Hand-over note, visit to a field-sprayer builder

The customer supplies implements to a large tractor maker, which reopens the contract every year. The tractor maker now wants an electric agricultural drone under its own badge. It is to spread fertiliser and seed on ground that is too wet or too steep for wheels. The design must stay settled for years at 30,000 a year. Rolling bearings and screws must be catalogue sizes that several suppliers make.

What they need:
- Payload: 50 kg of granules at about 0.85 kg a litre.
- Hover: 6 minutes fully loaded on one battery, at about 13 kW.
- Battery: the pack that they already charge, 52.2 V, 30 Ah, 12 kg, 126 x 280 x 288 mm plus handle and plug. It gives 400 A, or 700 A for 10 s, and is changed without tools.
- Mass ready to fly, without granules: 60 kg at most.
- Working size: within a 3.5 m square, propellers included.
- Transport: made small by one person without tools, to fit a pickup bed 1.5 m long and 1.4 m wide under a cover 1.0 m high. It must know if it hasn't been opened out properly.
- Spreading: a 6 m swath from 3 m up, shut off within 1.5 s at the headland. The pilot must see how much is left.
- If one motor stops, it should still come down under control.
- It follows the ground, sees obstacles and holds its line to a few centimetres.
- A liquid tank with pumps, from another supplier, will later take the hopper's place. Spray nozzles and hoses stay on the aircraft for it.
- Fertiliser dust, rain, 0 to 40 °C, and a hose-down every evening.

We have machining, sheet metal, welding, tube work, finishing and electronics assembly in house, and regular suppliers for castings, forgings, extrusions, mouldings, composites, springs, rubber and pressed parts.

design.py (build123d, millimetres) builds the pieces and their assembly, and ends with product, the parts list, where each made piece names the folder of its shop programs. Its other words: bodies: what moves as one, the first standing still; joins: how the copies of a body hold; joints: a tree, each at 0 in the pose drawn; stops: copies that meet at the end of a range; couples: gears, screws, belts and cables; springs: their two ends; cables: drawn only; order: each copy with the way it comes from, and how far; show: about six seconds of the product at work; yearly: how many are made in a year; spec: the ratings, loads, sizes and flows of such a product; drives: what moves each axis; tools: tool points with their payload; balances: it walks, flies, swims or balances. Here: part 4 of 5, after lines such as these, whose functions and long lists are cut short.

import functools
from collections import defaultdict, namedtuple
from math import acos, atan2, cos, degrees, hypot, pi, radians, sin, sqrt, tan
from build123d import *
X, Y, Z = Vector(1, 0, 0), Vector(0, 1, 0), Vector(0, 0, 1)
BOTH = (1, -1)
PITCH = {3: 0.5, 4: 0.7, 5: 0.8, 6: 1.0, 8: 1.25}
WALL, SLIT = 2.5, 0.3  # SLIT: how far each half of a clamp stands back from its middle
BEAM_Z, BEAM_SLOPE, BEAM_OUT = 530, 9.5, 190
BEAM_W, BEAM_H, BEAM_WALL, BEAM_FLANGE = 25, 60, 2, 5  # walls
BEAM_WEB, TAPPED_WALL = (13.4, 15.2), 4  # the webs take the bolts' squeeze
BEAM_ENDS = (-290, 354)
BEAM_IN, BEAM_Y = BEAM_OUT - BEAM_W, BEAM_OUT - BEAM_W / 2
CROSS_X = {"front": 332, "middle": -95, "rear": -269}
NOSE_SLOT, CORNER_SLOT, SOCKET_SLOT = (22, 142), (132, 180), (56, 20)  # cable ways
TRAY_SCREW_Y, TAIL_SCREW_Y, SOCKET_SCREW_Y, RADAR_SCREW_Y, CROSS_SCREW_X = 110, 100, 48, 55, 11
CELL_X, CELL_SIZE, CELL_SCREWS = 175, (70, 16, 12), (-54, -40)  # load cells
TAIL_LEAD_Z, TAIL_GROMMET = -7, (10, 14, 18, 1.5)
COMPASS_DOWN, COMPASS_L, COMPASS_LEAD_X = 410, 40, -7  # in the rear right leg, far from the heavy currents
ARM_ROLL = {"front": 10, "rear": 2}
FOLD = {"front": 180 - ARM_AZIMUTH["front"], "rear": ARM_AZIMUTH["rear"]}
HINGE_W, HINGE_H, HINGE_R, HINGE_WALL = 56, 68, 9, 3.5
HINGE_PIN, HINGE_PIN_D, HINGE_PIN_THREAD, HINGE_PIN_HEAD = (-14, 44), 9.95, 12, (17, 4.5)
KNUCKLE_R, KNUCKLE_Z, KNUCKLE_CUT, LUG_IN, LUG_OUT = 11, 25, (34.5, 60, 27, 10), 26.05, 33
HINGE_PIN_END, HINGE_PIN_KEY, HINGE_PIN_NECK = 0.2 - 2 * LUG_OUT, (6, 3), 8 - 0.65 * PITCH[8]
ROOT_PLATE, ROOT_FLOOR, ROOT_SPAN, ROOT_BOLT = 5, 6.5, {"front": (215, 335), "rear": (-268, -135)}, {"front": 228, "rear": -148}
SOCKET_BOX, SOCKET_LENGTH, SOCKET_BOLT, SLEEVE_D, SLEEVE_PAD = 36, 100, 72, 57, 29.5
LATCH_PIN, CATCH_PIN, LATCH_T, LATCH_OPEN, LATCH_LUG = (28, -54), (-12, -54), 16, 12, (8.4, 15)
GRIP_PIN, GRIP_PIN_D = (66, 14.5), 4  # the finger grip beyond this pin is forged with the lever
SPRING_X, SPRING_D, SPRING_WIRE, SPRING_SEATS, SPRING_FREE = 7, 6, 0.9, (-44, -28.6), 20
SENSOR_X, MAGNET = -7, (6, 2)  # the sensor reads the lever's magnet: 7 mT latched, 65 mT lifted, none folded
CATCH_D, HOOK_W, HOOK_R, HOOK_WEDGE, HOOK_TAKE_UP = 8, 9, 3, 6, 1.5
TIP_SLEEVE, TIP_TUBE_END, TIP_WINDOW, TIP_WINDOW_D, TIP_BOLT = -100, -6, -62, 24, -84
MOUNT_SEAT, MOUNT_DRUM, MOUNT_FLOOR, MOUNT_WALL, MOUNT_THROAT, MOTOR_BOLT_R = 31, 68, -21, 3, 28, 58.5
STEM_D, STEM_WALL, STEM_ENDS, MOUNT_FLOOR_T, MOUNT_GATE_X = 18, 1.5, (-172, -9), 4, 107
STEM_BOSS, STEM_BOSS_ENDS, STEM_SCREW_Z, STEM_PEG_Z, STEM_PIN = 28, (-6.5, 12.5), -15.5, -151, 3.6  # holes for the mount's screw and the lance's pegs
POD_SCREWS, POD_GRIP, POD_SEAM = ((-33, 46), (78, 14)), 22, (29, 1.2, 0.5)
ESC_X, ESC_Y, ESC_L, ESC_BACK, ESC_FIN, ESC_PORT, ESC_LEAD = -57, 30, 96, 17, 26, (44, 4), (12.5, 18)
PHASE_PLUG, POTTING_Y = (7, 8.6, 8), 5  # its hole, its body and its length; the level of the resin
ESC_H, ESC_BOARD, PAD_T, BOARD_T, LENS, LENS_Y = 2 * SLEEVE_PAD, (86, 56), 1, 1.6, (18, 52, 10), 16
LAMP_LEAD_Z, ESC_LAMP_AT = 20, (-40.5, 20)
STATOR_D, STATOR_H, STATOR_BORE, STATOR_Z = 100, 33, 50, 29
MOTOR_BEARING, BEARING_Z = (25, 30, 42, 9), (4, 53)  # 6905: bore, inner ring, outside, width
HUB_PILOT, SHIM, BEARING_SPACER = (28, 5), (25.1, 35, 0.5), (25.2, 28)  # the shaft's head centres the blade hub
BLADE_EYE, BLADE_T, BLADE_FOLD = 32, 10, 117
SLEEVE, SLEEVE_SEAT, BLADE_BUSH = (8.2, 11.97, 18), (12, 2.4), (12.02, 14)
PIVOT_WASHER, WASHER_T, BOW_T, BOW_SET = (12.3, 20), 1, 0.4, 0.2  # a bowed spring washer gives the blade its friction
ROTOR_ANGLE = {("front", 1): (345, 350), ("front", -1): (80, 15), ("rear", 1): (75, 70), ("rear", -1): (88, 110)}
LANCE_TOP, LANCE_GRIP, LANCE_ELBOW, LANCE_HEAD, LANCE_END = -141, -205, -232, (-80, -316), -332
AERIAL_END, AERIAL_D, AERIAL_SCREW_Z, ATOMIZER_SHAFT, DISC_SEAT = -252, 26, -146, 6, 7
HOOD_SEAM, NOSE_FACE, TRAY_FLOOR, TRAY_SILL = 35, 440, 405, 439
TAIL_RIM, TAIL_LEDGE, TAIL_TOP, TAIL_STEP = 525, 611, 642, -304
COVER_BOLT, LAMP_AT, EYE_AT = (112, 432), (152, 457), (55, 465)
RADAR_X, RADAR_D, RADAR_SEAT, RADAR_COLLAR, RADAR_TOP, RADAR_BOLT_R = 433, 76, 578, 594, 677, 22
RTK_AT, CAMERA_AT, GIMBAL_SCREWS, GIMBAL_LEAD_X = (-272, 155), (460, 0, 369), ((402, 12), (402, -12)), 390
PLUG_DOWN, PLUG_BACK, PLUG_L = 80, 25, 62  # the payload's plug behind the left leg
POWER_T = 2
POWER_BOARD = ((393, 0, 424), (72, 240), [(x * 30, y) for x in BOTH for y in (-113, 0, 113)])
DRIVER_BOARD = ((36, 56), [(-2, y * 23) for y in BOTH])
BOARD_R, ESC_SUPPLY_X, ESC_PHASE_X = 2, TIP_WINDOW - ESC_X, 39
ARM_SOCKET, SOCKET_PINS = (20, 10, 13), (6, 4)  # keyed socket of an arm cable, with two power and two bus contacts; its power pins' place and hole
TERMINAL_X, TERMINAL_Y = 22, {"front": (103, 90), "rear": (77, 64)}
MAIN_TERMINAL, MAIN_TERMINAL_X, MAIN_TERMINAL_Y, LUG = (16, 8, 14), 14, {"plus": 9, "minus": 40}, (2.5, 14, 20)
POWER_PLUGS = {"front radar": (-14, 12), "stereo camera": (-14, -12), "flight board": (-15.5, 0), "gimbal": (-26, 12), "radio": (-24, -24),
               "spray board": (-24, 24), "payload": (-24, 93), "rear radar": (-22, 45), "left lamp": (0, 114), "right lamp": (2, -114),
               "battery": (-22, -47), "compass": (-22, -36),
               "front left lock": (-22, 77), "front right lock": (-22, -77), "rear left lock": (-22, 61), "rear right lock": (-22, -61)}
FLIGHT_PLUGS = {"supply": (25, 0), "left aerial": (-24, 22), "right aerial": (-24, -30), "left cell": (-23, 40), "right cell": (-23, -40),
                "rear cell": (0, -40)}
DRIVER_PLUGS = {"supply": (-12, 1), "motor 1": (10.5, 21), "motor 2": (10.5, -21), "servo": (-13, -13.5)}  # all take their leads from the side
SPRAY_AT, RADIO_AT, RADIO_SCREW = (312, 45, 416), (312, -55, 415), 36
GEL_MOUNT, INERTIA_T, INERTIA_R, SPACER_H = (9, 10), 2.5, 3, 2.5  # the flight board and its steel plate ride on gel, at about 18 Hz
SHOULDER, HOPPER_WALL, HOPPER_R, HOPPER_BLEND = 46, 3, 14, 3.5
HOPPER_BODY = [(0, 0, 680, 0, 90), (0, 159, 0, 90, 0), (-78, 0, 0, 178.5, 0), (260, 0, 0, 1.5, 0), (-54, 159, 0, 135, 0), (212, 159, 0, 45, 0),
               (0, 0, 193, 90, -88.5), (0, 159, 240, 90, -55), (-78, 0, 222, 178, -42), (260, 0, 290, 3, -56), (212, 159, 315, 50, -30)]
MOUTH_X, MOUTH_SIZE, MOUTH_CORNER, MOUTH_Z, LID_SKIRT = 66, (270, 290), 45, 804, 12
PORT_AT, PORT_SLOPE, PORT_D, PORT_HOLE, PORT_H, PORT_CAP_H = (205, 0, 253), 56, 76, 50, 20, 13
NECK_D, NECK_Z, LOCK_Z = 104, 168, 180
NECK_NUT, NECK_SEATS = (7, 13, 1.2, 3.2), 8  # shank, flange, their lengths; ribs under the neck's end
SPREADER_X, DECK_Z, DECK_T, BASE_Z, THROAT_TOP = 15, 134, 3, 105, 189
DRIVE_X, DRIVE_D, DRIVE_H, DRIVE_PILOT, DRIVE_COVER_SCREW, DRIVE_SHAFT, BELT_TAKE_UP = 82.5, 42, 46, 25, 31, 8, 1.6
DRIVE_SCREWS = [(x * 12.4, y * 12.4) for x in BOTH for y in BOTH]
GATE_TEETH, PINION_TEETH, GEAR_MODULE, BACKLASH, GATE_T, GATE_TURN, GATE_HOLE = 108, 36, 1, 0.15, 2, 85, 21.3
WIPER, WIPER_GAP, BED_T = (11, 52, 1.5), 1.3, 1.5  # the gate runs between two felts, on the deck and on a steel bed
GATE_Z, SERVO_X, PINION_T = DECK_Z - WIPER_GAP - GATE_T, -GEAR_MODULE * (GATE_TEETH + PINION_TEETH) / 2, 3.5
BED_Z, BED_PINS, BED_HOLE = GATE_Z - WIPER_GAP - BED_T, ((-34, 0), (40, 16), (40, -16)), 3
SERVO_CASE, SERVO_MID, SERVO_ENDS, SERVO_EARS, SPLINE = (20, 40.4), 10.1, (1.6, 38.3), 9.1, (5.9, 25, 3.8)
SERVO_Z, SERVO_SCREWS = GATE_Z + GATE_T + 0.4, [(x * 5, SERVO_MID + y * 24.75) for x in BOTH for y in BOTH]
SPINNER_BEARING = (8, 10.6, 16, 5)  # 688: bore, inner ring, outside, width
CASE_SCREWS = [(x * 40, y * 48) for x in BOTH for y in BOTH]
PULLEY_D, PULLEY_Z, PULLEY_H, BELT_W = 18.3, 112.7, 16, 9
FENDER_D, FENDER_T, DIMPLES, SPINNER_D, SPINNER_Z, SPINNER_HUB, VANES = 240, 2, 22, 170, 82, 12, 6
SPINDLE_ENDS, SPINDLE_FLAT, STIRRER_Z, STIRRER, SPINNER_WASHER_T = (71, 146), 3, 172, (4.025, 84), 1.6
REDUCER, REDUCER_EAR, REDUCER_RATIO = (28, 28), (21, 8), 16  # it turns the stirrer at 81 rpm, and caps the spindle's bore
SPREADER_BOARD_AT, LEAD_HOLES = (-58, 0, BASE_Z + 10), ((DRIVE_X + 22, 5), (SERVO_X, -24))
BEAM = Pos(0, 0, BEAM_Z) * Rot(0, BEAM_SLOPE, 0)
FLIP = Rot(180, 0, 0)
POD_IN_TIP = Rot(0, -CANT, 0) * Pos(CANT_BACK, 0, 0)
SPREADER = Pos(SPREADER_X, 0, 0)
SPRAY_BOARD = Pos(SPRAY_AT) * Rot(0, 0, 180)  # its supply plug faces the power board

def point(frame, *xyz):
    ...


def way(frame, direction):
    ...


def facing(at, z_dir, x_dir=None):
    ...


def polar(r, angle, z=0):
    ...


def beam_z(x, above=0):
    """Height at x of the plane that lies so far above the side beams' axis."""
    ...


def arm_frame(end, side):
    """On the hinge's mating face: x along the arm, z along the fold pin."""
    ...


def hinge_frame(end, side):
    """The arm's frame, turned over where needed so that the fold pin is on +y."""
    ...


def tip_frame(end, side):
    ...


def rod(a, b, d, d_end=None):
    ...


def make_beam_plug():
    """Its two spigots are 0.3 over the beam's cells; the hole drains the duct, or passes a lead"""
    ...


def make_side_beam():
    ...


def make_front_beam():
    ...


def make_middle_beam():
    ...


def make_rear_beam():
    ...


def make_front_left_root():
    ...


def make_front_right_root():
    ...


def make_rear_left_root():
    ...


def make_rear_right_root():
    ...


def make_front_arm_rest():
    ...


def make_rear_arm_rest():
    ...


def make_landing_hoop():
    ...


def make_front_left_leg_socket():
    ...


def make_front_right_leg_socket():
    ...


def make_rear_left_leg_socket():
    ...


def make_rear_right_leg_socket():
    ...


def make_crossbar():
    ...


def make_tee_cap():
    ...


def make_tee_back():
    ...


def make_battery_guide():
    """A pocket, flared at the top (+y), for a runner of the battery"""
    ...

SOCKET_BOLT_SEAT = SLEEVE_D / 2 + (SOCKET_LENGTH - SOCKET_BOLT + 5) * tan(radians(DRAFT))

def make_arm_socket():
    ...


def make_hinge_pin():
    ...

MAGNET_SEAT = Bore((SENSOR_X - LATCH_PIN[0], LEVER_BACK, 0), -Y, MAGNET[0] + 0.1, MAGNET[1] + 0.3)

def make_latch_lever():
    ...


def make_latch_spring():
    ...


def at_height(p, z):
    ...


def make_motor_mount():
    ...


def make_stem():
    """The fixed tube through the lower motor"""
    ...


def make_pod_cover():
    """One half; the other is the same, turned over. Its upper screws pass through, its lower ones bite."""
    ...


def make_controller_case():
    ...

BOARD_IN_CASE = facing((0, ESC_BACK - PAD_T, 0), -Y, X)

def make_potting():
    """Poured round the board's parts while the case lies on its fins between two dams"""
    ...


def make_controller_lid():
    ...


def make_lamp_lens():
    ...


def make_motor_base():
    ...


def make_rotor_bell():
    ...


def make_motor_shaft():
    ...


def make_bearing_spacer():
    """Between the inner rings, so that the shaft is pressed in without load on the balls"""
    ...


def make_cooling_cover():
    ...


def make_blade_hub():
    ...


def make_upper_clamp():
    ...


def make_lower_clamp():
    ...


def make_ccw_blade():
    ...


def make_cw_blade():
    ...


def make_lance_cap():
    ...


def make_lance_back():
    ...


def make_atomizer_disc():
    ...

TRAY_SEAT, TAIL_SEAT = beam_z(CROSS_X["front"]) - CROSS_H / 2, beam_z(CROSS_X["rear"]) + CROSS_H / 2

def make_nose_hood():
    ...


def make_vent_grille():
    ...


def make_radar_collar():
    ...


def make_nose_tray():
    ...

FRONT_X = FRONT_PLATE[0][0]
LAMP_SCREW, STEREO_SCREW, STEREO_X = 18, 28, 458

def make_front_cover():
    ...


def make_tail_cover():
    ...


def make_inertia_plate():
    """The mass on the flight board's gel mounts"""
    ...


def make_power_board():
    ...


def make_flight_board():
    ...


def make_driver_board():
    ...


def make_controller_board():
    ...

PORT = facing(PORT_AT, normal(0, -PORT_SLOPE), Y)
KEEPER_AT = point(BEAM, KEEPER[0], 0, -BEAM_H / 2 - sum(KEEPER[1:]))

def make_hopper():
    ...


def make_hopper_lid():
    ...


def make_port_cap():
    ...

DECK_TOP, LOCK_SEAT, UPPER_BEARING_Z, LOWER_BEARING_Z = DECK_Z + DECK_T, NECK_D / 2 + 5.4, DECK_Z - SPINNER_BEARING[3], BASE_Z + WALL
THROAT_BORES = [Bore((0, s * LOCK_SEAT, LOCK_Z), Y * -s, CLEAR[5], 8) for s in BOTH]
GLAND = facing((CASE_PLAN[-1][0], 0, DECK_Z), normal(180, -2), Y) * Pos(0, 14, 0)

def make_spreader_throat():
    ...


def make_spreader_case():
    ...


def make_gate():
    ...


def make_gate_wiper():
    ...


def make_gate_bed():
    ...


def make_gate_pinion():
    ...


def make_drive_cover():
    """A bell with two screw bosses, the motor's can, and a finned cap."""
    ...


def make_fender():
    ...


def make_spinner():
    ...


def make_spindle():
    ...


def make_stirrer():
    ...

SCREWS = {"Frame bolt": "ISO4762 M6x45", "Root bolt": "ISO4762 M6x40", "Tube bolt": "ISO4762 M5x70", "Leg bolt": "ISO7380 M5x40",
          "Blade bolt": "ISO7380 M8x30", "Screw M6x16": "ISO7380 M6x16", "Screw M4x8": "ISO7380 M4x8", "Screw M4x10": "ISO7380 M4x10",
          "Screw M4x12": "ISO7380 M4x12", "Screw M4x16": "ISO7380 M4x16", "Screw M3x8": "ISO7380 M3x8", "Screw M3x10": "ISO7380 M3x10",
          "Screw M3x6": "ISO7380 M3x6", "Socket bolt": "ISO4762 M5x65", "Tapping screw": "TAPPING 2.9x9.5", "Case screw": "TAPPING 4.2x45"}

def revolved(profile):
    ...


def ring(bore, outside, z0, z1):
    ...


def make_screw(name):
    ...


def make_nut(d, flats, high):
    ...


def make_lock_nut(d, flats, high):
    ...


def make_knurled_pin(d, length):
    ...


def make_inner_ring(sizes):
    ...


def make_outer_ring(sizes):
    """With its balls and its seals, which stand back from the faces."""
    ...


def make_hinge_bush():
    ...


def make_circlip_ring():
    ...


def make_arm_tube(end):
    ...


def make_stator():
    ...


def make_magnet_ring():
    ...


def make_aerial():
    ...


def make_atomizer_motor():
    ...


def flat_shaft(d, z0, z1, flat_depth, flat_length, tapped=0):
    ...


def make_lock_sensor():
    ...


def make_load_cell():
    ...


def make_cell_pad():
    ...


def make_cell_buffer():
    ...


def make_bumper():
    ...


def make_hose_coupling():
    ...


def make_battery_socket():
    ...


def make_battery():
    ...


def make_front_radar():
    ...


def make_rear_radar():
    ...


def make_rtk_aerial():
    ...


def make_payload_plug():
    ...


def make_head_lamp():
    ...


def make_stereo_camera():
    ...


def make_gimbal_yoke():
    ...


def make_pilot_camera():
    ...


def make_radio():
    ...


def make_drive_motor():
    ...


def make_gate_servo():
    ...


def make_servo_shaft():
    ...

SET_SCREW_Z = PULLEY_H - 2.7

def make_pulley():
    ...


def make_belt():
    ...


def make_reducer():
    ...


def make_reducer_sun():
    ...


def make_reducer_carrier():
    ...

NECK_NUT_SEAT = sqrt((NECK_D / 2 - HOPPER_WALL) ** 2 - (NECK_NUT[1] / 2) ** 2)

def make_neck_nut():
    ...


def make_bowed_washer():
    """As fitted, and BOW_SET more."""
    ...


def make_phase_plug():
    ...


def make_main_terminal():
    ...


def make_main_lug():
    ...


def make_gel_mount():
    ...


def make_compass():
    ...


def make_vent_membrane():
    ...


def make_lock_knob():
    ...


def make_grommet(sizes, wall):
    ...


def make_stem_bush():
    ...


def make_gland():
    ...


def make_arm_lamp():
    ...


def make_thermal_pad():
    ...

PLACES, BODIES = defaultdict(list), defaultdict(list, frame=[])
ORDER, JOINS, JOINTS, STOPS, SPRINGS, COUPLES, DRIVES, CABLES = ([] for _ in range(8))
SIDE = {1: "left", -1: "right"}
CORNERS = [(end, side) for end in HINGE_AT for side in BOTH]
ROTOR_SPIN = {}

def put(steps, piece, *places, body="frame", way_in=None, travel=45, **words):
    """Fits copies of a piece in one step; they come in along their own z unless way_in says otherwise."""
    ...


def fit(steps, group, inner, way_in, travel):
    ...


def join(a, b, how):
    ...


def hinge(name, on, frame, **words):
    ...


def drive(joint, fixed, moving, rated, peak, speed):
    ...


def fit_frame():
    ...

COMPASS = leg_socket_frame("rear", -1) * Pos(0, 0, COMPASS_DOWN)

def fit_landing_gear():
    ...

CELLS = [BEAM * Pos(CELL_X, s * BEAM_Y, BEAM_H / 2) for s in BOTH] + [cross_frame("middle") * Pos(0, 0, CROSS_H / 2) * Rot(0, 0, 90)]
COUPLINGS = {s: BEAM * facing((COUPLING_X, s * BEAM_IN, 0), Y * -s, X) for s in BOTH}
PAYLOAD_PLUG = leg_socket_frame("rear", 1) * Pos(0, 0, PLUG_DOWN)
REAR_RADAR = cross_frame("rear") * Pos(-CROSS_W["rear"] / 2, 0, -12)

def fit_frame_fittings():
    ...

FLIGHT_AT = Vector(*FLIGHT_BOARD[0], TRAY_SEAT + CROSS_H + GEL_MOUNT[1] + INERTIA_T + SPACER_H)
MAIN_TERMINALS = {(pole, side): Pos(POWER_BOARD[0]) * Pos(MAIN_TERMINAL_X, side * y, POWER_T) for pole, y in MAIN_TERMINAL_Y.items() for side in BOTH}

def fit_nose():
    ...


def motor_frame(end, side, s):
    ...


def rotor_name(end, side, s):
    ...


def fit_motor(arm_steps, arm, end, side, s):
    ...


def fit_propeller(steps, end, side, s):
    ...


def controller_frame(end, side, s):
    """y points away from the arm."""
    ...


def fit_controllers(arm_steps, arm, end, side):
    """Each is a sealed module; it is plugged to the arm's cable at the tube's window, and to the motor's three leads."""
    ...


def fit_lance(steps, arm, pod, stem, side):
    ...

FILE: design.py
# On a left arm: the rotor's angle and its blades' folds at which they lie back along the arm, clear of the body
STOWED = {"front": {1: (90, 95, -85), -1: (100, 95, -85)}, "rear": {1: (90, 85, -95), -1: (70, 85, -95)}}


def stowed(end, side):
    pose = {f"{end} {SIDE[side]} latch": LATCH_OPEN}  # the lever springs back once its hook has left the pin
    for s, (angle, *folds) in STOWED[end].items():
        rotor = rotor_name(end, side, s)
        pose[rotor] = (90 + side * (angle - 90) - ROTOR_ANGLE[end, side][s < 0] + 180) % 360 - 180
        pose.update({f"{rotor} blade {k + 1}": side * fold for k, fold in enumerate(folds[::side])})
    if end == "rear":
        pose.update({**stowed("front", side), f"front {SIDE[side]} arm": FOLD["front"]})
    return pose


def fit_arm(end, side):
    arm, latch, number = f"{end} {SIDE[side]} arm", f"{end} {SIDE[side]} latch", CORNERS.index((end, side)) + 1
    at, tip, steps = hinge_frame(end, side), tip_frame(end, side), []
    pod, out = tip * POD_IN_TIP, way(at, X)
    tube = put(steps, f"{end.title()} arm tube", arm_frame(end, side) * Rot(side * ARM_ROLL[end], 0, 0), body=arm)
    socket = join(put(steps, "Arm socket", at, body=arm, way_in=-out, travel=80), tube, "glue")
    for piece, s in (("Socket bolt", 1), ("Nut M5", -1)):
        put(steps, piece, arm_frame(end, side) * facing((SOCKET_BOLT, 0, s * SOCKET_BOLT_SEAT), Z * s), body=arm, travel=75)
    mount = join(put(steps, "Motor mount", tip, body=arm, way_in=out, travel=110), tube, "glue")
    for s in BOTH:
        fit_motor(steps, arm, end, side, s)
    stem_steps = []
    stem = join(put(stem_steps, "Stem", pod, body=arm), mount, "glue")
    join(put(stem_steps, "Stem bush", pod * Pos(0, 0, STEM_ENDS[1]), body=arm), stem, "glue")
    fit(steps, arm + " stem", stem_steps, way(pod, -Z), 130)
    put(steps, "Stem screw", pod * facing((0, STEM_D / 2 - STEM_WALL, STEM_SCREW_Z), Y), body=arm, travel=35)
    for turn in (Pos(), FLIP):
        join(put(steps, "Pod cover", pod * turn, body=arm, way_in=way(pod * turn, Y), travel=80), mount, "clamp")
    for turn in (Pos(), FLIP):
        put(steps, "Tapping screw", *[pod * turn * facing((x, WALL, z), Y) for x, z in POD_SCREWS], body=arm, travel=70)
    fit_controllers(steps, arm, end, side)
    for s in BOTH:
        fit_propeller(steps, end, side, s)
    if end == "front":
        put(steps, "Aerial", pod, body=arm, way_in=way(pod, -Z))
        put(steps, "Set screw", pod * facing((AERIAL_D / 2, 0, AERIAL_SCREW_Z), X), body=arm, travel=10)
    else:
        fit_lance(steps, arm, pod, stem, side)
    fit(ORDER, arm, steps, out, 40)
    pin = facing(point(at, *HINGE_PIN), way(arm_frame(end, side), Z))
    put(ORDER, "Hinge pin", pin * Pos(0, 0, LUG_OUT), body=arm, travel=85)
    put(ORDER, "Nut M8", pin * FLIP * Pos(0, 0, LUG_OUT), body=arm, travel=15)
    seats = [point(at, SPRING_X, y, 0) for y in SPRING_SEATS]
    spring = put(ORDER, "Latch spring", facing(seats[1], seats[0] - seats[1]), body=arm)
    pivot, lever_steps = at * Pos(*LATCH_PIN), []
    lever = put(lever_steps, "Latch lever", pivot, body=latch)
    join(put(lever_steps, "Grip pin", pivot * Pos(*GRIP_PIN, -LATCH_T / 2), body=latch, travel=20), lever, "press")
    magnet = pivot * facing(Vector(MAGNET_SEAT.at) - Y * MAGNET_SEAT.depth, Y)
    join(put(lever_steps, "Latch magnet", magnet, body=latch), lever, "glue")
    ORDER.extend([{"group": latch, "steps": lever_steps},
                  {"put": ["@" + latch], "turn": {"at": pivot.position, "axis": way(at, -Z), "angle": LATCH_OPEN - 0.5}, "path": [out * 20, way(at, Y * -50)]}])
    join(put(ORDER, "Latch pin", pivot * Pos(0, 0, -LATCH_LUG[1]), body=arm, travel=35), socket, "press")
    SPRINGS.append({"copy": spring, "from": [arm, seats[1]], "to": [latch, seats[0]]})
    hinge(arm, "frame", at * Pos(*HINGE_PIN), range=[0, FOLD[end]], after=stowed(end, side), holds_by=[lever, f"Catch pin-{number}"])
    hinge(latch, arm, pivot * FLIP, range=[0, LATCH_OPEN])
    STOPS.extend([{"joint": arm, "at": 0, "between": [socket, f"{end.title()} {SIDE[side]} root-1"]},
                  {"joint": arm, "at": FOLD[end], "between": [tube, f"{end.title()} arm rest-{BOTH.index(side) + 1}"]},
                  {"joint": latch, "at": 0, "between": [lever, f"Catch pin-{number}"]},
                  {"joint": latch, "at": LATCH_OPEN, "between": [lever, socket]}])


def fit_spinner_bearing(steps, z, housing, way_in):
    outer = join(put([], "Spinner bearing outer", SPREADER * Pos(0, 0, z)), housing, "press")
    inner = join(put([], "Spinner bearing inner", SPREADER * Pos(0, 0, z), body="spinner"), "Spindle-1", "press")
    steps.append({"put": [outer, inner], "from": way_in, "travel": 30})


def spreader_steps():
    at, steps = SPREADER, []
    motor_at, servo_at = at * Pos(DRIVE_X, 0, DECK_TOP), at * Pos(SERVO_X, 0, SERVO_Z)
    throat = put(steps, "Spreader throat", at)
    fit_spinner_bearing(steps, UPPER_BEARING_Z, throat, -Z)
    motor, motor_shaft = put([], "Drive motor", motor_at), put([], "Drive shaft", motor_at, body="spinner motor")
    steps.append({"put": [motor, motor_shaft], "from": Z, "travel": 80})
    put(steps, "Screw M4x10", *[motor_at * facing((*p, -DECK_T), -Z) for p in DRIVE_SCREWS])
    put(steps, "Drive cover", motor_at, travel=60)
    put(steps, "Tapping screw", *[motor_at * Pos(0, s * DRIVE_COVER_SCREW, WALL) for s in BOTH])
    meshed = Rot(0, 0, 180 / PINION_TEETH)
    servo, servo_shaft = put([], "Gate servo", servo_at), put([], "Servo shaft", servo_at * meshed, body="gate servo")
    steps.append({"put": [servo, servo_shaft], "from": Z, "travel": 80})
    put(steps, "Tapping screw", *[servo_at * Pos(*p, SERVO_EARS + WALL) for p in SERVO_SCREWS])
    join(put(steps, "Gate wiper", at * Pos(0, 0, DECK_Z - WIPER[2]), way_in=-Z), throat, "glue")
    gate, bed_steps = put(steps, "Gate", at * Pos(0, 0, GATE_Z), body="gate", way_in=-Z), []
    bed = put(bed_steps, "Gate bed", at * Pos(0, 0, BED_Z))
    join(put(bed_steps, "Gate wiper", at * Pos(0, 0, BED_Z + BED_T)), bed, "glue")
    fit(steps, "gate bed", bed_steps, -Z, 45)
    under = at * Pos(SERVO_X, 0, GATE_Z + GATE_T - PINION_T)
    pinion = put(steps, "Gate pinion", under * meshed, body="gate servo", way_in=-Z)
    put(steps, "Pinion washer", under * FLIP, body="gate servo")
    put(steps, "Screw M3x6", under * FLIP * Pos(0, 0, 0.8), body="gate servo")
    spindle, deck = put(steps, "Spindle", at, body="spinner", travel=120), at * Pos(0, 0, DECK_TOP)
    reducer, sun, carrier = (put([], piece, deck, body=body) for piece, body in (("Reducer", "frame"), ("Reducer sun", "spinner"), ("Reducer carrier", "stirrer")))
    stirrer_steps = [{"put": [reducer, sun, carrier]}]
    join(sun, spindle, "press")
    join(put(stirrer_steps, "Stirrer", at * facing((0, 0, STIRRER_Z), Y), body="stirrer", travel=60), carrier, "press")
    fit(steps, "stirrer", stirrer_steps, Z, 60)
    put(steps, "Tapping screw", *[deck * Pos(s * REDUCER_EAR[0], 0, REDUCER_EAR[1] + WALL) for s in BOTH], travel=50)
    pulleys = []
    for x, body in ((DRIVE_X, "spinner motor"), (0, "spinner")):
        pulleys.append(put(steps, "Pulley", at * Pos(x, 0, PULLEY_Z), body=body, way_in=-Z))
        put(steps, "Set screw", at * facing((x + SPINDLE_FLAT + 4, 0, PULLEY_Z + SET_SCREW_Z), X), body=body, travel=10)
    belt = put(steps, "Belt", at * Pos(0, 0, PULLEY_Z), in_place="wound")  # endless: it goes on with the pulleys, and the motor slides to tighten it
    case_steps = []
    fit_spinner_bearing(case_steps, LOWER_BEARING_Z, put(case_steps, "Spreader case", at), Z)
    put(case_steps, "Gland", at * GLAND)
    put(case_steps, "Gland nut", at * GLAND * FLIP * Pos(0, 0, WALL), travel=8)
    put(case_steps, "Driver board", at * Pos(SPREADER_BOARD_AT))
    put(case_steps, "Tapping screw", *[at * Pos(SPREADER_BOARD_AT) * Pos(*p, BOARD_T) for p in DRIVER_BOARD[1]])
    fit(steps, "spreader case", case_steps, -Z, 60)  # its rim is bedded in silicone sealant, which is not drawn
    put(steps, "Fender", at * Pos(0, 0, BASE_Z), way_in=-Z)
    put(steps, "Case screw", *[at * facing((*p, BASE_Z - FENDER_T), -Z) for p in CASE_SCREWS])
    put(steps, "Spinner", at * Pos(0, 0, SPINNER_Z), body="spinner", way_in=-Z)
    put(steps, "Spinner washer", at * facing((0, 0, SPINNER_Z), -Z), body="spinner")
    put(steps, "Nut M6", at * facing((0, 0, SPINNER_Z - SPINNER_WASHER_T), -Z), body="spinner")
    hinge("spinner", "frame", at * Pos(0, 0, PULLEY_Z))
    hinge("spinner motor", "frame", motor_at)
    hinge("stirrer", "frame", deck * Pos(0, 0, REDUCER[1] - 5))
    hinge("gate", "frame", at * Pos(0, 0, GATE_Z), range=[0, GATE_TURN])
    hinge("gate servo", "frame", servo_at)
    COUPLES.extend([{"follows": "spinner motor", "drive": "spinner", "between": pulleys, "belt": belt},
                    {"follows": "stirrer", "drive": "spinner", "ratio": 1 / REDUCER_RATIO, "between": [carrier, sun], "unit": True},
                    {"follows": "gate servo", "drive": "gate", "ratio": -GATE_TEETH / PINION_TEETH, "between": [pinion, gate]}])
    drive("spinner", motor, motor_shaft, 0.9, 2, 1300 * 6)
    drive("gate", servo, servo_shaft, 2, 5.4, 90)
    return steps


def fit_payload():
    steps = []
    hopper = put(steps, "Hopper", Pos())
    join(put(steps, "Port cap", PORT * Pos(0, 0, PORT_H)), hopper, "snap")
    for s in BOTH:
        join(put(steps, "Neck nut", SPREADER * facing((0, s * NECK_NUT_SEAT, LOCK_Z), Y * -s), travel=10), hopper, "press")
        flank = facing((KEEPER_AT.X, s * (HOPPER_BODY[1][1] - HOPPER_WALL), KEEPER_AT.Z), Y * -s)
        join(put(steps, "Neck nut", flank, path=[Y * (-60 * s), Z * 400]), hopper, "press")  # in through the hopper's mouth
    fit(steps, "spreader", spreader_steps(), -Z, 60)
    for b in THROAT_BORES:
        put(steps, "Lock knob", SPREADER * facing(b.at, -b.along), travel=15)
    ORDER.extend([{"group": "hopper", "steps": steps}, {"put": ["@hopper"], "path": [Z * 380, X * 40, Z * 220]}])
    for seat in ("Cell buffer-1", "Cell buffer-2", "Cell pad-1"):
        join(hopper, seat, "rests")
    for s in BOTH:  # each seats on the end of its nut
        put(ORDER, "Lock knob", facing((KEEPER_AT.X, s * (HOPPER_BODY[1][1] - HOPPER_WALL + NECK_NUT[3]), KEEPER_AT.Z), Y * s))
    join(put(ORDER, "Hopper lid", Pos(0, 0, MOUTH_Z)), hopper, "snap")
    join(put(ORDER, "Battery", Pos(), travel=330), "Battery socket-1", "snap")


fit_frame()
fit_landing_gear()
fit_frame_fittings()
for corner in CORNERS:
    fit_arm(*corner)
fit_nose()
fit_payload()


# ---------------------------------------------------------------- harness and hoses
# At the folds and the beams' chamfered slots the runs share a braided sleeve against chafing, which is not drawn

MAIN_LEAD, ESC_CABLE, HOSE, PAYLOAD_CABLE, LEAD, THIN_LEAD, BEND = 8.7, 10, 7, 6, 4, 2.5, 3.2
TUBE_LANE, COIL_R, COIL_START, COIL_PITCH, COIL_TURNS = 13, 18.5, 170, 108, 3  # the coil gives the slack for the fold
UNDER_BEAM, OVER_BOARDS, PLUG_H = TRAY_SEAT - 5, FLIGHT_AT.Z + 22, BOARD_T + 4


def on(body, frame, *points):
    return [(body, point(frame, p)) for p in points]


def cable(d, *corners, finish="black rubber"):
    """A cable through its corners, rounded to its bending radius. A corner is a point on the frame, or a body and a point."""
    bodies, points = zip(*[c if isinstance(c, tuple) and isinstance(c[0], str) else ("frame", Vector(c)) for c in corners])
    runs = [b - a for a, b in zip(points, points[1:])]
    wanted = [0, *[BEND * d * tan(radians(a.get_angle(b) / 2)) for a, b in zip(runs, runs[1:])], 0]
    through = []
    for k, run in enumerate(runs):
        along, (start, end) = run.normalized(), wanted[k:k + 2]
        marks = [(k, start), (k + 1, run.length - end)] if start + end < run.length - 0.5 else [(k, run.length * start / (start + end))]
        for corner, far in marks:
            p = points[k] + along * far
            if not through or (p - through[-1][1]).length > 0.4:
                through.append([bodies[corner], p, along])
    CABLES.append({"d": d, "finish": finish, "through": through})


def lane(side, x, y, above):
    """In the frame's beams."""
    return Vector(x, side * y, beam_z(x, above))


def power_plug(name):
    return Vector(POWER_BOARD[0]) + Vector(*POWER_PLUGS[name], PLUG_H)


def flight_plug(name):
    return FLIGHT_AT + Vector(*FLIGHT_PLUGS[name], PLUG_H)


def driver_plug(board_at, name, ahead=0):
    """A plug of a driver board, or a point so far in front of its mouth."""
    x, y = DRIVER_PLUGS[name]
    return point(board_at, Vector(x, y, PLUG_H) + (Y * (y / abs(y)) if name.startswith("motor") else -X) * ahead)


def terminal(y):
    return Vector(POWER_BOARD[0]) + Vector(TERMINAL_X, y, POWER_T + ARM_SOCKET[2])


def from_side(name, z):
    """Down from height z, and level into a plug of the spray module."""
    return [*down_to(driver_plug(SPRAY_BOARD, name, 22), z), driver_plug(SPRAY_BOARD, name)]


def down_to(plug, z):
    return [at_height(plug, z), plug]


def into_nose(x, above, plug):
    """Along a lane of the front beam, out through its slot, and down to a plug."""
    z = beam_z(x, above)
    return [Vector(x, plug.Y, z), *down_to(plug, z)]


def along_side(side, out, above, x):
    """From a rear root through the side beam, round the corner into the lane at x of the front beam."""
    return [lane(side, -150, BEAM_Y + out, above), lane(side, x, BEAM_Y + out, above)]


def through_arm(end, side, clock, in_root):
    """From the tip's cross bolt inward, coiled in the tube, and over the fold into the root."""
    arm, at, y, z = f"{end} {SIDE[side]} arm", arm_frame(end, side), side * in_root[0], in_root[1]
    section = lambda x, r, angle: (x, side * polar(r, angle).X, polar(r, angle).Y)
    coil = [section(COIL_START + COIL_PITCH * k / 6, COIL_R, clock + 60 * k) for k in range(6 * COIL_TURNS, -1, -1)]
    return [*on(arm, tip_frame(end, side), section(TIP_SLEEVE - 30, TUBE_LANE, clock)),
            *on(arm, at, *coil, section(SOCKET_LENGTH, TUBE_LANE, clock), section(SOCKET_BOLT - 20, TUBE_LANE, clock)), point(at, 0, y, z)]


def out_of_root(end, side, in_root, y):
    """Where a cable that runs straight on through the root is y from the middle."""
    start, along = point(arm_frame(end, side), 0, side * in_root[0], in_root[1]), way(arm_frame(end, side), X)
    return start + along * ((side * y - start.Y) / along.Y)


def frame_run(end, side, in_root, out, above, x):
    if end == "front":
        return [out_of_root(end, side, in_root, BEAM_OUT + ROOT_PLATE), lane(side, x, BEAM_IN - 14, above)]
    return [out_of_root(end, side, in_root, BEAM_Y + out), *along_side(side, out, above, x)]


# Each run: its place in the root's opening, how far outboard in the side beam, its height in the beams, and its x in the front beam
# In the side beam's duct the two controller cables lie below, the battery's pair above, and the thin leads in a row between them
ESC_RUNS = {"front": (((-11, -5.5), 0, -5.5, 342.5), ((-11, 5.5), 0, 7, 342.5)), "rear": (((-8.5, -6.5), 5.3, -7.8, 332), ((2, -7), -5.2, -7.8, 321.5))}
STEM_RUNS = {"front": ((-2, 9), 0, 11.3, 335.8), "rear": ((-3, 3), 5, 0.4, 332.3)}
LOCK_RUNS = {"front": ((-3, 3), 0, 3.8, 335.8), "rear": ((-12, 0), 8.8, 0.4, 335.8)}
MAIN_RUNS = {"minus": (3, 8, 329.5, -2, 46), "plus": (-6, 8, 320.3, 7.5, 36)}  # then its x in the rear beam, and its y in the nose's slot
AERIAL_RUN, PLUG_RUN, TAIL_RUN = (1.4, 0.4, 328.8), (-2.2, 0.4, 325.2), (-5.8, 0.4, 321.6)


def wire_motor(end, side, s, run, terminal_y):
    """The controller on the arm's +y side drives the upper motor."""
    arm, tip, case = f"{end} {SIDE[side]} arm", tip_frame(end, side), controller_frame(end, side, s)
    in_root, _, above, x = run
    cable(ESC_CABLE, *on(arm, case * BOARD_IN_CASE, (ESC_SUPPLY_X, 0, BOARD_T + ARM_SOCKET[2])), *on(arm, tip, (TIP_WINDOW - 8, s * 10, -2)),
          *through_arm(end, side, -90 + 45 * s * side, in_root), *frame_run(end, side, *run), *into_nose(x, above, terminal(side * terminal_y)))
    h = ESC_BACK - PAD_T - ESC_LEAD[0]
    cable(THIN_LEAD, *on(arm, case * BOARD_IN_CASE, (*ESC_LAMP_AT, h), (WALL + 0.5 - ESC_L / 2, LAMP_LEAD_Z, h)))
    for k, (riser, azimuth) in enumerate((((-40.5, 28), 158), ((-44.5, 30.5), 165), ((-48, 34), 172))):
        y = (k - 1) * ESC_LEAD[1]
        cable(LEAD, *on(arm, case * BOARD_IN_CASE, (ESC_PHASE_X, y, h), (ESC_L / 2 - WALL - 1.5, y, h)))
        cable(LEAD, *on(arm, case * BOARD_IN_CASE, (ESC_L / 2 + PHASE_PLUG[2], y, h)),
              *on(arm, motor_frame(end, side, s), (*riser, y - s - MOUNT_SEAT), (*riser, 6), polar(44, azimuth, STATOR_Z - 3.5)))


def wire_arm(end, side):
    arm, name, pod = f"{end} {SIDE[side]} arm", SIDE[side], tip_frame(end, side) * POD_IN_TIP
    for s, run, terminal_y in zip((-side, side), ESC_RUNS[end], TERMINAL_Y[end]):
        wire_motor(end, side, s, run, terminal_y)
    in_root, _, above, x = run = LOCK_RUNS[end]
    cable(THIN_LEAD, *[point(hinge_frame(end, side), SENSOR_X, y, 0) for y in (8 - HINGE_W / 2, -min(abs(in_root[0]), 11))],
          *frame_run(end, side, *run), *into_nose(x, above, power_plug(f"{end} {name} lock")))
    in_root, _, above, x = run = STEM_RUNS[end]
    inward = [*through_arm(end, side, 135, in_root), *frame_run(end, side, *run), *into_nose(x, above, Vector(380, side * 78, UNDER_BEAM))]
    up_stem = lambda offset: on(arm, pod, (0, side * offset, 12), (-45, side * 2 * offset, 8))
    if end == "front":
        socket = Vector(RADIO_AT) + Vector(9, side * 12, 16)
        return cable(THIN_LEAD, *on(arm, pod, (0, side * -3.6, STEM_ENDS[0] + 1)), *up_stem(-3.6), *inward, *down_to(socket, UNDER_BEAM))
    up_lance = lambda offset: on(arm, pod, *[(x, side * offset, z) for x, z in ((LANCE_HEAD[0], LANCE_END + 6.5), (LANCE_HEAD[0], LANCE_HEAD[1] + 2), (0, LANCE_ELBOW))])
    cable(LEAD, *up_lance(-3.6), *up_stem(-3.6), *inward, *from_side(f"motor {2 - BOTH.index(side)}", UNDER_BEAM))
    union, in_root = point(COUPLINGS[side], -14, 0, 12), (11.5, -7)
    cable(HOSE, *up_lance(2.1), *up_stem(2.1), *through_arm(end, side, 45, in_root), out_of_root(end, side, in_root, abs(union.Y)), union, finish="clear")


def wire_tail(side):
    rear, name = CROSS_X["rear"], SIDE[side]
    for pole, (out, above, x, back, y) in MAIN_RUNS.items():  # plus and minus run side by side, so that their fields cancel
        lug = point(MAIN_TERMINALS[pole, side], -LUG[1], 0, MAIN_TERMINAL[1] + LUG[2] - 2)
        cable(MAIN_LEAD, lane(side, rear + back, SOCKET_SLOT[0] / 2 - 6, 4), lane(side, rear + back, BEAM_Y + out, above - 0.5),
              *along_side(side, out, above, x), *into_nose(x, above, Vector(366, side * y))[:2], *down_to(lug, beam_z(x, above)),
              finish="red rubber" if pole == "plus" else "black rubber")
    forward = lambda out, above, x, y: [lane(side, rear - 5, y, -7), lane(side, rear - 5 - out, BEAM_IN - 20, -4),
                                        lane(side, rear - out / 2, BEAM_Y + out, above), *along_side(side, out, above, x)]
    to_plug = lambda run, plug: into_nose(run[2], run[1], power_plug(plug))
    back_wall = lambda above: Vector(rear - 44, side * TAIL_SCREW_Y, beam_z(rear) + above)
    aerial, socket = Vector(RTK_AT[0], side * RTK_AT[1], TAIL_TOP - 10), flight_plug(f"{name} aerial")
    cable(THIN_LEAD, aerial, aerial - Z * 12, (rear - 18, side * 120, aerial.Z - 12), at_height(back_wall(0), aerial.Z - 12), back_wall(TAIL_LEAD_Z + 2),
          *forward(*AERIAL_RUN, TAIL_SCREW_Y), *into_nose(AERIAL_RUN[2], AERIAL_RUN[1], Vector(372, side * 54, OVER_BOARDS)), *down_to(socket, OVER_BOARDS))
    if side > 0:
        cable(THIN_LEAD, point(REAR_RADAR, -26, 44, 11), back_wall(TAIL_LEAD_Z - 1), *forward(*TAIL_RUN, TAIL_SCREW_Y - 2), *to_plug(TAIL_RUN, "rear radar"))
        return
    cable(THIN_LEAD, lane(side, rear, SOCKET_SLOT[0] / 2 - 6, -3), *forward(*TAIL_RUN, 60), *to_plug(TAIL_RUN, "battery"))
    up_leg = [point(COMPASS, COMPASS_LEAD_X, 0, z) for z in (0, -COMPASS_DOWN - 28)]
    cable(THIN_LEAD, *up_leg, lane(side, up_leg[1].X + 16, BEAM_Y + PLUG_RUN[0], PLUG_RUN[1]), *along_side(side, *PLUG_RUN), *to_plug(PLUG_RUN, "compass"))


def wire_load_cells():
    top = BEAM_H / 2 + 2
    to_nose = lambda side, y, name, x=294: [lane(side, x, y, top), (x, side * (BEAM_IN - 5), OVER_BOARDS), (x, side * 100, OVER_BOARDS),
                                            *down_to(flight_plug(f"{name} cell"), OVER_BOARDS)]
    gland = lambda cell: [point(cell, 8 - CELL_SIZE[0] - x, 0, 6) for x in (0, 14)]
    for side, cell in zip(BOTH, CELLS):
        outboard = [point(cell, x, side * y, 2) for x, y in ((-CELL_SIZE[0] - 6, 17), (-40, 10), (20, 10))]
        cable(THIN_LEAD, *gland(cell), *outboard, *to_nose(side, BEAM_IN + 6, SIDE[side]))
    cable(THIN_LEAD, *gland(CELLS[2]), lane(-1, CROSS_X["middle"], BEAM_IN + 2, top), *to_nose(-1, BEAM_IN + 2, "rear", 297))


def wire_nose():
    radar = Vector(RADAR_X, 0, RADAR_SEAT + WALL)
    cable(LEAD, radar, at_height(radar, OVER_BOARDS), *down_to(power_plug("front radar"), 480))
    cable(LEAD, *down_to(flight_plug("supply"), OVER_BOARDS)[::-1], *down_to(power_plug("flight board"), OVER_BOARDS))
    eye = power_plug("stereo camera")
    cable(LEAD, (STEREO_X - 12, eye.Y, EYE_AT[1]), *down_to(eye, EYE_AT[1]))
    for side, name in SIDE.items():
        y, z = side * LAMP_AT[0], LAMP_AT[1]
        cable(THIN_LEAD, (FRONT_X, y, z), (NOSE_FACE - 8, y, z), (NOSE_FACE - 8, side * 126, z), *down_to(power_plug(f"{name} lamp"), z))
    for name, start in (("radio", down_to(Vector(RADIO_AT) + Vector(-9, 24, 16), UNDER_BEAM)), ("spray board", from_side("supply", UNDER_BEAM))):
        cable(LEAD, *start[::-1], *down_to(power_plug(name), UNDER_BEAM))
    x, plug = GIMBAL_LEAD_X, power_plug("gimbal")
    cable(THIN_LEAD, (x, 1.5, TRAY_FLOOR), (x, 1.5, TRAY_FLOOR + 12), (plug.X - 22, plug.Y, TRAY_FLOOR + 12), (plug.X - 22, plug.Y, UNDER_BEAM), *down_to(plug, UNDER_BEAM))
    video = [Vector(RADIO_AT) + Vector(18, y, 8) for y in (22, 14)]
    cable(THIN_LEAD, (x, -1.5, TRAY_FLOOR), (x, -1.5, TRAY_FLOOR + 9), (352, video[0].Y, TRAY_FLOOR + 9), video[0] + X * 12, video[0])
    cable(LEAD, (STEREO_X - 12, -4, EYE_AT[1]), (395, -4, EYE_AT[1]), (395, -18, UNDER_BEAM), (354, video[1].Y, UNDER_BEAM), video[1] + X * 16, video[1])


def wire_spreader():
    inside = lambda *points: on("frame", SPREADER, *points)
    down_leg = lambda *zs: on("frame", PAYLOAD_PLUG, *[(PLUG_BACK, 0, z) for z in zs])
    duct = on("frame", BEAM * Pos(BEAM_ENDS[0], BEAM_Y, 0), (-17, 0, 0), (12, 0, 0), (40, *PLUG_RUN[:2]))
    cable(LEAD, *down_leg(0, -25), *duct, *along_side(1, *PLUG_RUN), *into_nose(PLUG_RUN[2], PLUG_RUN[1], power_plug("payload")))
    supply, motor, servo = (driver_plug(Pos(SPREADER_BOARD_AT), name) for name in ("supply", "motor 1", "servo"))
    cable(PAYLOAD_CABLE, *down_leg(PLUG_L, PLUG_L + 30), (-310, 120, 350), (-170, 60, 335),
          *inside(point(GLAND, 0, -60, 50), point(GLAND, 0, 0, 48), point(GLAND, 0, 0, -9), supply))
    (motor_x, motor_y), (servo_x, servo_y), z = *LEAD_HOLES, motor.Z
    cable(THIN_LEAD, *inside(motor, motor + Y * 15, *[polar(55, a, z) for a in range(120, 39, -20)], (motor_x - 6, 19, z), (motor_x, motor_y, z), (motor_x, motor_y, DECK_TOP + 12)))
    top = SERVO_Z + SERVO_ENDS[1] - 4
    cable(THIN_LEAD, *inside(servo, servo - X * 15, (servo.X - 15, servo_y, z), (servo_x, servo_y, z), (servo_x, servo_y, top), (servo_x, SERVO_MID - SERVO_CASE[1] / 2, top)))


for corner in CORNERS:
    wire_arm(*corner)
for hand in BOTH:
    wire_tail(hand)
wire_load_cells()
wire_nose()
wire_spreader()


def copies(piece, shape):
    return [shape.moved(place) for place in PLACES[piece]]


if __name__ == "__main__":
    assembly = Compound(children=[
        *copies("Side beam", make_side_beam()),  # Side beam
        *copies("Front beam", make_front_beam()),  # Front beam
        *copies("Middle beam", make_middle_beam()),  # Middle beam
        *copies("Rear beam", make_rear_beam()),  # Rear beam
        *copies("Root bolt", make_screw("Root bolt")),  # Root bolt
        *copies("Front left root", make_front_left_root()),  # Front left root
        *copies("Hinge bush", make_hinge_bush()),  # Hinge bush
        *copies("Catch pin", make_knurled_pin(CATCH_D, 30)),  # Catch pin
        *copies("Lock sensor", make_lock_sensor()),  # Lock sensor
        *copies("Frame bolt", make_screw("Frame bolt")),  # Frame bolt
        *copies("Nut M6", make_lock_nut(6, 10, 5.2)),  # Nut M6
        *copies("Front right root", make_front_right_root()),  # Front right root
        *copies("Rear left root", make_rear_left_root()),  # Rear left root
        *copies("Rear right root", make_rear_right_root()),  # Rear right root
        *copies("Landing hoop", make_landing_hoop()),  # Landing hoop
        *copies("Compass", make_compass()),  # Compass
        *copies("Front left leg socket", make_front_left_leg_socket()),  # Front left leg socket
        *copies("Leg bolt", make_screw("Leg bolt")),  # Leg bolt
        *copies("Nut M5", make_lock_nut(5, 8, 4.7)),  # Nut M5
        *copies("Rear left leg socket", make_rear_left_leg_socket()),  # Rear left leg socket
        *copies("Screw M6x16", make_screw("Screw M6x16")),  # Screw M6x16
        *copies("Front right leg socket", make_front_right_leg_socket()),  # Front right leg socket
        *copies("Rear right leg socket", make_rear_right_leg_socket()),  # Rear right leg socket
        *copies("Crossbar", make_crossbar()),  # Crossbar
        *copies("Tee back", make_tee_back()),  # Tee back
        *copies("Tee cap", make_tee_cap()),  # Tee cap
        *copies("Tapping screw", make_screw("Tapping screw")),  # Tapping screw
        *copies("Front arm rest", make_front_arm_rest()),  # Front arm rest
        *copies("Bumper", make_bumper()),  # Bumper
        *copies("Screw M4x10", make_screw("Screw M4x10")),  # Screw M4x10
        *copies("Rear arm rest", make_rear_arm_rest()),  # Rear arm rest
        *copies("Load cell", make_load_cell()),  # Load cell
        *copies("Screw M4x16", make_screw("Screw M4x16")),  # Screw M4x16
        *copies("Cell buffer", make_cell_buffer()),  # Cell buffer
        *copies("Cell pad", make_cell_pad()),  # Cell pad
        *copies("Beam plug", make_beam_plug()),  # Beam plug
        *copies("Hose coupling", make_hose_coupling()),  # Hose coupling
        *copies("Screw M4x8", make_screw("Screw M4x8")),  # Screw M4x8
        *copies("Tail grommet", make_grommet(TAIL_GROMMET, TAPPED_WALL)),  # Tail grommet
        *copies("Battery guide", make_battery_guide()),  # Battery guide
        *copies("Battery socket", make_battery_socket()),  # Battery socket
        *copies("Payload plug", make_payload_plug()),  # Payload plug

        *copies("Rear radar", make_rear_radar()),  # Rear radar
        *copies("Tail cover", make_tail_cover()),  # Tail cover
        *copies("RTK aerial", make_rtk_aerial()),  # RTK aerial
        *copies("Panel nut", make_nut(12, 15, 3)),  # Panel nut
        *copies("Front arm tube", make_arm_tube("front")),  # Front arm tube
        *copies("Arm socket", make_arm_socket()),  # Arm socket
        *copies("Socket bolt", make_screw("Socket bolt")),  # Socket bolt
        *copies("Motor mount", make_motor_mount()),  # Motor mount
        *copies("Motor base", make_motor_base()),  # Motor base
        *copies("Motor bearing outer", make_outer_ring(MOTOR_BEARING)),  # Motor bearing outer
        *copies("Motor bearing inner", make_inner_ring(MOTOR_BEARING)),  # Motor bearing inner
        *copies("Bearing spacer", make_bearing_spacer()),  # Bearing spacer
        *copies("Shim", ring(*SHIM[:2], 0, SHIM[2])),  # Shim
        *copies("Stator", make_stator()),  # Stator
        *copies("Rotor bell", make_rotor_bell()),  # Rotor bell
        *copies("Motor shaft", make_motor_shaft()),  # Motor shaft
        *copies("Magnet ring", make_magnet_ring()),  # Magnet ring
        *copies("Circlip", make_circlip_ring()),  # Circlip
        *copies("Screw M4x12", make_screw("Screw M4x12")),  # Screw M4x12
        *copies("Pod cover", make_pod_cover()),  # Pod cover
        *copies("Controller lid", make_controller_lid()),  # Controller lid
        *copies("Controller case", make_controller_case()),  # Controller case
        *copies("Phase plug", make_phase_plug()),  # Phase plug
        *copies("Thermal pad", make_thermal_pad()),  # Thermal pad
        *copies("Controller board", make_controller_board()),  # Controller board
        *copies("Potting", make_potting()),  # Potting
        *copies("Arm lamp", make_arm_lamp()),  # Arm lamp
        *copies("Red lamp lens", make_lamp_lens()),  # Red lamp lens
        *copies("Tube bolt", make_screw("Tube bolt")),  # Tube bolt
        *copies("Cooling cover", make_cooling_cover()),  # Cooling cover
        *copies("Blade hub", make_blade_hub()),  # Blade hub
        *copies("Friction washer", ring(*PIVOT_WASHER, 0, WASHER_T)),  # Friction washer
        *copies("Pivot sleeve", ring(*SLEEVE[:2], 0, SLEEVE[2])),  # Pivot sleeve
        *copies("Blade bush", ring(*BLADE_BUSH, 0.1 - BLADE_T / 2, BLADE_T / 2 - 0.1)),  # Blade bush
        *copies("Bowed washer", make_bowed_washer()),  # Bowed washer
        *copies("CW blade", make_cw_blade()),  # CW blade
        *copies("Upper clamp", make_upper_clamp()),  # Upper clamp
        *copies("Blade bolt", make_screw("Blade bolt")),  # Blade bolt
        *copies("CCW blade", make_ccw_blade()),  # CCW blade
        *copies("Lower clamp", make_lower_clamp()),  # Lower clamp
        *copies("Stem", make_stem()),  # Stem
        *copies("Stem bush", make_stem_bush()),  # Stem bush
        *copies("Stem screw", revolved([(0, 0), (1.75, 0), (1.75, 2), (2.5, 2), (2.5, 8), (0, 8)])),  # Stem screw
        *copies("Aerial", make_aerial()),  # Aerial
        *copies("Set screw", revolved([(0, -4), (1.5, -4), (1.5, 0), (0, 0)])),  # Set screw
        *copies("Hinge pin", make_hinge_pin()),  # Hinge pin
        *copies("Nut M8", make_lock_nut(8, 13, 6.8)),  # Nut M8
        *copies("Latch spring", make_latch_spring()),  # Latch spring
        *copies("Latch lever", make_latch_lever()),  # Latch lever
        *copies("Latch magnet", rod((0, 0, 0), (0, 0, MAGNET[1]), MAGNET[0])),  # Latch magnet
        *copies("Grip pin", make_knurled_pin(GRIP_PIN_D, LATCH_T)),  # Grip pin
        *copies("Latch pin", make_knurled_pin(6, 30)),  # Latch pin
        *copies("Rear arm tube", make_arm_tube("rear")),  # Rear arm tube
        *copies("Green lamp lens", make_lamp_lens()),  # Green lamp lens
        *copies("Lance back", make_lance_back()),  # Lance back
        *copies("Atomizer motor", make_atomizer_motor()),  # Atomizer motor
        *copies("Atomizer shaft", flat_shaft(ATOMIZER_SHAFT, -11, 9.9, 0.5, DISC_SEAT, tapped=6)),  # Atomizer shaft
        *copies("Atomizer disc", make_atomizer_disc()),  # Atomizer disc
        *copies("Screw M3x6", make_screw("Screw M3x6")),  # Screw M3x6
        *copies("Lance cap", make_lance_cap()),  # Lance cap
        *copies("Spacer", ring(3.2, 6, 0, SPACER_H)),  # Spacer
        *copies("Gel mount", make_gel_mount()),  # Gel mount
        *copies("Inertia plate", make_inertia_plate()),  # Inertia plate
        *copies("Flight board", make_flight_board()),  # Flight board
        *copies("Screw M3x10", make_screw("Screw M3x10")),  # Screw M3x10
        *copies("Nose tray", make_nose_tray()),  # Nose tray
        *copies("Power board", make_power_board()),  # Power board
        *copies("Main terminal", make_main_terminal()),  # Main terminal
        *copies("Main lug", make_main_lug()),  # Main lug
        *copies("Driver board", make_driver_board()),  # Driver board
        *copies("Radio", make_radio()),  # Radio
        *copies("Gimbal yoke", make_gimbal_yoke()),  # Gimbal yoke
        *copies("Pilot camera", make_pilot_camera()),  # Pilot camera
        *copies("Nose hood", make_nose_hood()),  # Nose hood
        *copies("Vent grille", make_vent_grille()),  # Vent grille
        *copies("Vent membrane", make_vent_membrane()),  # Vent membrane
        *copies("Radar collar", make_radar_collar()),  # Radar collar
        *copies("Front radar", make_front_radar()),  # Front radar
        *copies("Front cover", make_front_cover()),  # Front cover
        *copies("Stereo camera", make_stereo_camera()),  # Stereo camera
        *copies("Head lamp", make_head_lamp()),  # Head lamp
        *copies("Screw M3x8", make_screw("Screw M3x8")),  # Screw M3x8
        *copies("Hopper", make_hopper()),  # Hopper
        *copies("Port cap", make_port_cap()),  # Port cap
        *copies("Spreader throat", make_spreader_throat()),  # Spreader throat
        *copies("Neck nut", make_neck_nut()),  # Neck nut
        *copies("Spinner bearing outer", make_outer_ring(SPINNER_BEARING)),  # Spinner bearing outer
        *copies("Spinner bearing inner", make_inner_ring(SPINNER_BEARING)),  # Spinner bearing inner
        *copies("Drive motor", make_drive_motor()),  # Drive motor
        *copies("Drive shaft", flat_shaft(DRIVE_SHAFT, -22, 4.9, 1, 16)),  # Drive shaft
        *copies("Drive cover", make_drive_cover()),  # Drive cover
        *copies("Gate servo", make_gate_servo()),  # Gate servo
        *copies("Servo shaft", make_servo_shaft()),  # Servo shaft
        *copies("Gate", make_gate()),  # Gate
        *copies("Gate wiper", make_gate_wiper()),  # Gate wiper
        *copies("Gate bed", make_gate_bed()),  # Gate bed
        *copies("Gate pinion", make_gate_pinion()),  # Gate pinion
        *copies("Pinion washer", ring(3.2, 9, 0, 0.8)),  # Pinion washer
        *copies("Spindle", make_spindle()),  # Spindle
        *copies("Reducer", make_reducer()),  # Reducer
        *copies("Reducer sun", make_reducer_sun()),  # Reducer sun
        *copies("Reducer carrier", make_reducer_carrier()),  # Reducer carrier
        *copies("Stirrer", make_stirrer()),  # Stirrer
        *copies("Pulley", make_pulley()),  # Pulley
        *copies("Belt", make_belt()),  # Belt
        *copies("Spreader case", make_spreader_case()),  # Spreader case
        *copies("Gland", make_gland()),  # Gland
        *copies("Gland nut", make_nut(12, 15, 3)),  # Gland nut
        *copies("Fender", make_fender()),  # Fender
        *copies("Case screw", make_screw("Case screw")),  # Case screw
        *copies("Spinner", make_spinner()),  # Spinner
        *copies("Spinner washer", ring(6.4, 18, 0, SPINNER_WASHER_T)),  # Spinner washer
        *copies("Lock knob", make_lock_knob()),  # Lock knob
        *copies("Hopper lid", make_hopper_lid()),  # Hopper lid
        *copies("Battery", make_battery()),  # Battery
    ])


def made(material, finish, *names):
    return {name: {"folder": name.lower().replace(" ", "_"), "material": material, "finish": finish} for name in names}


def bought(what, material, finish, grams, *threads, **words):
    return {"bought": what, "material": material, "finish": finish, "grams": grams, **({"threads": threads} if threads else {}), **words}


def thread(male, d, a, b):
    return {"male": male, "d": d, "pitch": PITCH.get(d, 1), "from": a, "to": b}


MOTOR = "frameless brushless outrunner motor 10033, 48 KV, 52 V, 4 kW"
ATOMIZER = "sealed brushless atomizer motor 52 V 70 W with its driver, speed input, tacho output and anti-drip valve"
GEAR_MOTOR = "flat brushless planetary gear motor 42 mm with its driver, speed input and tacho output, 52 V, 125 W, 1300 rpm"
GEARBOX = "sealed stainless planetary gearbox 28 mm, 16:1, 3 N m, with a face seal and an 8 mm D bore"
SERVO = "sealed standard servo 12 V, 270 deg, 2 N m"
GIMBAL = "pilot camera with Ethernet video on a one-axis gimbal motor, 12 V 3 W"
TUBE = "roll-wrapped carbon fibre tube 50 x 46, cut and drilled"
PULLEY_THREAD = thread(False, 3, (8, 0, SET_SCREW_Z), (3, 0, SET_SCREW_Z))


def flying(turns, **more):
    """All rotors, both atomizers and the spinner, after so many turns."""
    spun = {**ROTOR_SPIN, "left atomizer": 2, "right atomizer": -2, "spinner": 1}
    return {**{name: 360 * turns * spin for name, spin in spun.items()}, **more}


def folding(pose, turns):
    return {name: value + 360 * turns * ROTOR_SPIN.get(name, 0) for name, value in pose.items() if not name.endswith("arm")}


STOW_ALL = {name: value for corner in CORNERS for name, value in stowed(*corner).items()}

product = {
    "name": "Coaxial eight-rotor agricultural drone with granule spreader",
    "yearly": 30000,
    "pieces": {
        **made("aluminium 6061-T6", "black anodised", "Side beam", "Front beam", "Middle beam", "Rear beam", "Landing hoop", "Crossbar",
               "Latch lever", "Blade hub", "Upper clamp", "Lower clamp"),
        **made("aluminium 6061-T6", "aluminium", "Bearing spacer"),
        **made("felt", "grey felt", "Gate wiper"),  # PTFE needle felt
        **made("aluminium 6063-T6", "black anodised", "Controller case"),
        **made("aluminium A380", "#242527 paint", "Front left root", "Front right root", "Rear left root", "Rear right root", "Front left leg socket",
               "Front right leg socket", "Rear left leg socket", "Rear right leg socket", "Arm socket", "Motor mount", "Motor base", "Rotor bell"),
        **made("PA6-GF30", "#2b2c2e plastic", "Front arm rest", "Rear arm rest", "Tee cap", "Tee back", "Battery guide", "Cooling cover", "Lance cap",
               "Lance back", "Spreader throat", "Spreader case", "Drive cover", "Fender", "Spinner"),
        **made("PA6-GF30", "#303032 plastic", "CW blade", "CCW blade"),
        **made("PA6-GF30", "#4a4c4f plastic", "Controller lid"),
        **made("ASA", "#2b2c2e plastic", "Pod cover"),
        **made("ASA", "#4a4c4f plastic", "Radar collar", "Vent grille"),
        **made("ASA", "#a9adb3 plastic", "Nose hood", "Nose tray", "Front cover", "Tail cover"),
        **made("HDPE", "#e9e6e0 plastic", "Hopper"),
        **made("TPE", "#b9b9b6 plastic", "Hopper lid"),
        **made("TPE", "black plastic", "Port cap", "Beam plug"),
        **made("acetal (POM)", "black plastic", "Atomizer disc"),
        **made("stainless steel 304", "stainless steel", "Stem", "Gate", "Gate bed", "Stirrer", "Latch spring"),
        **made("steel DC01", "zinc steel", "Inertia plate"),
        **made("sintered stainless steel", "stainless steel", "Gate pinion"),
        **made("stainless steel 303", "stainless steel", "Motor shaft", "Spindle"),
        **made("FR4", "green plastic", "Power board", "Flight board", "Driver board", "Controller board"),
        "Hinge pin": {"folder": "hinge_pin", "material": "stainless steel 304", "finish": "stainless steel",
                      "threads": [thread(True, 8, (0, 0, HINGE_PIN_END), (0, 0, HINGE_PIN_END - HINGE_PIN_THREAD))]},
        "Red lamp lens": {"folder": "lamp_lens", "material": "PC", "finish": "#e0281e plastic"},
        "Green lamp lens": {"folder": "lamp_lens", "material": "PC", "finish": "#2fd08a plastic"},
        # Screws are A2-70; those in tapped metal go in with medium threadlocker
        **{name: {"bought": size, "finish": "stainless steel"} for name, size in SCREWS.items()},
        **{f"Nut M{d}": {"bought": f"ISO7040 M{d}", "finish": "stainless steel"} for d in (5, 6, 8)},
        "Set screw": {"bought": "ISO4026 M3x4", "finish": "stainless steel"},
        "Catch pin": bought("pin 8 x 30 with one end knurled", "stainless steel", "stainless steel", 12),
        "Grip pin": bought("pin 4 x 16 with one end knurled", "stainless steel", "stainless steel", 1.6),
        "Latch pin": bought("pin 6 x 30 with one end knurled", "stainless steel", "stainless steel", 7),
        "Latch magnet": {"bought": "MAGNET 6x2"},
        "Neck nut": bought("flanged press-in nut M5 with a knurled shank", "stainless steel", "stainless steel", 1.5, thread(False, 5, (0, 0, NECK_NUT[2]), (0, 0, -NECK_NUT[3]))),
        "Stem screw": bought("dog point set screw ISO 4028 M5 x 8", "stainless steel", "stainless steel", 0.9, thread(True, 5, (0, 0, 8), (0, 0, 2))),
        "Gland": {"bought": "GLAND M12", "finish": "black plastic"},
        "Pinion washer": bought("large washer ISO 7093 M3", "stainless steel", "stainless steel", 0.4),
        "Cell pad": {"bought": "FOOT 14x5"},
        "Friction washer": bought("thrust washer 12 x 20 x 1", "PA6", "white plastic", 0.2),
        "Bowed washer": bought("curved spring washer 12 x 20 x 0.4, 2.4 high when free", "stainless spring steel 301", "stainless steel", 0.6, flexible=True),
        "Pivot sleeve": bought("hardened and ground hollow dowel 12 x 8.2 x 18", "stainless steel 420", "stainless steel", 8.4),
        "Blade bush": bought("PTFE-lined stainless sleeve bearing, 12 bore, 14 outside, 9.8 long", "stainless steel strip with PTFE lining", "stainless steel", 3),
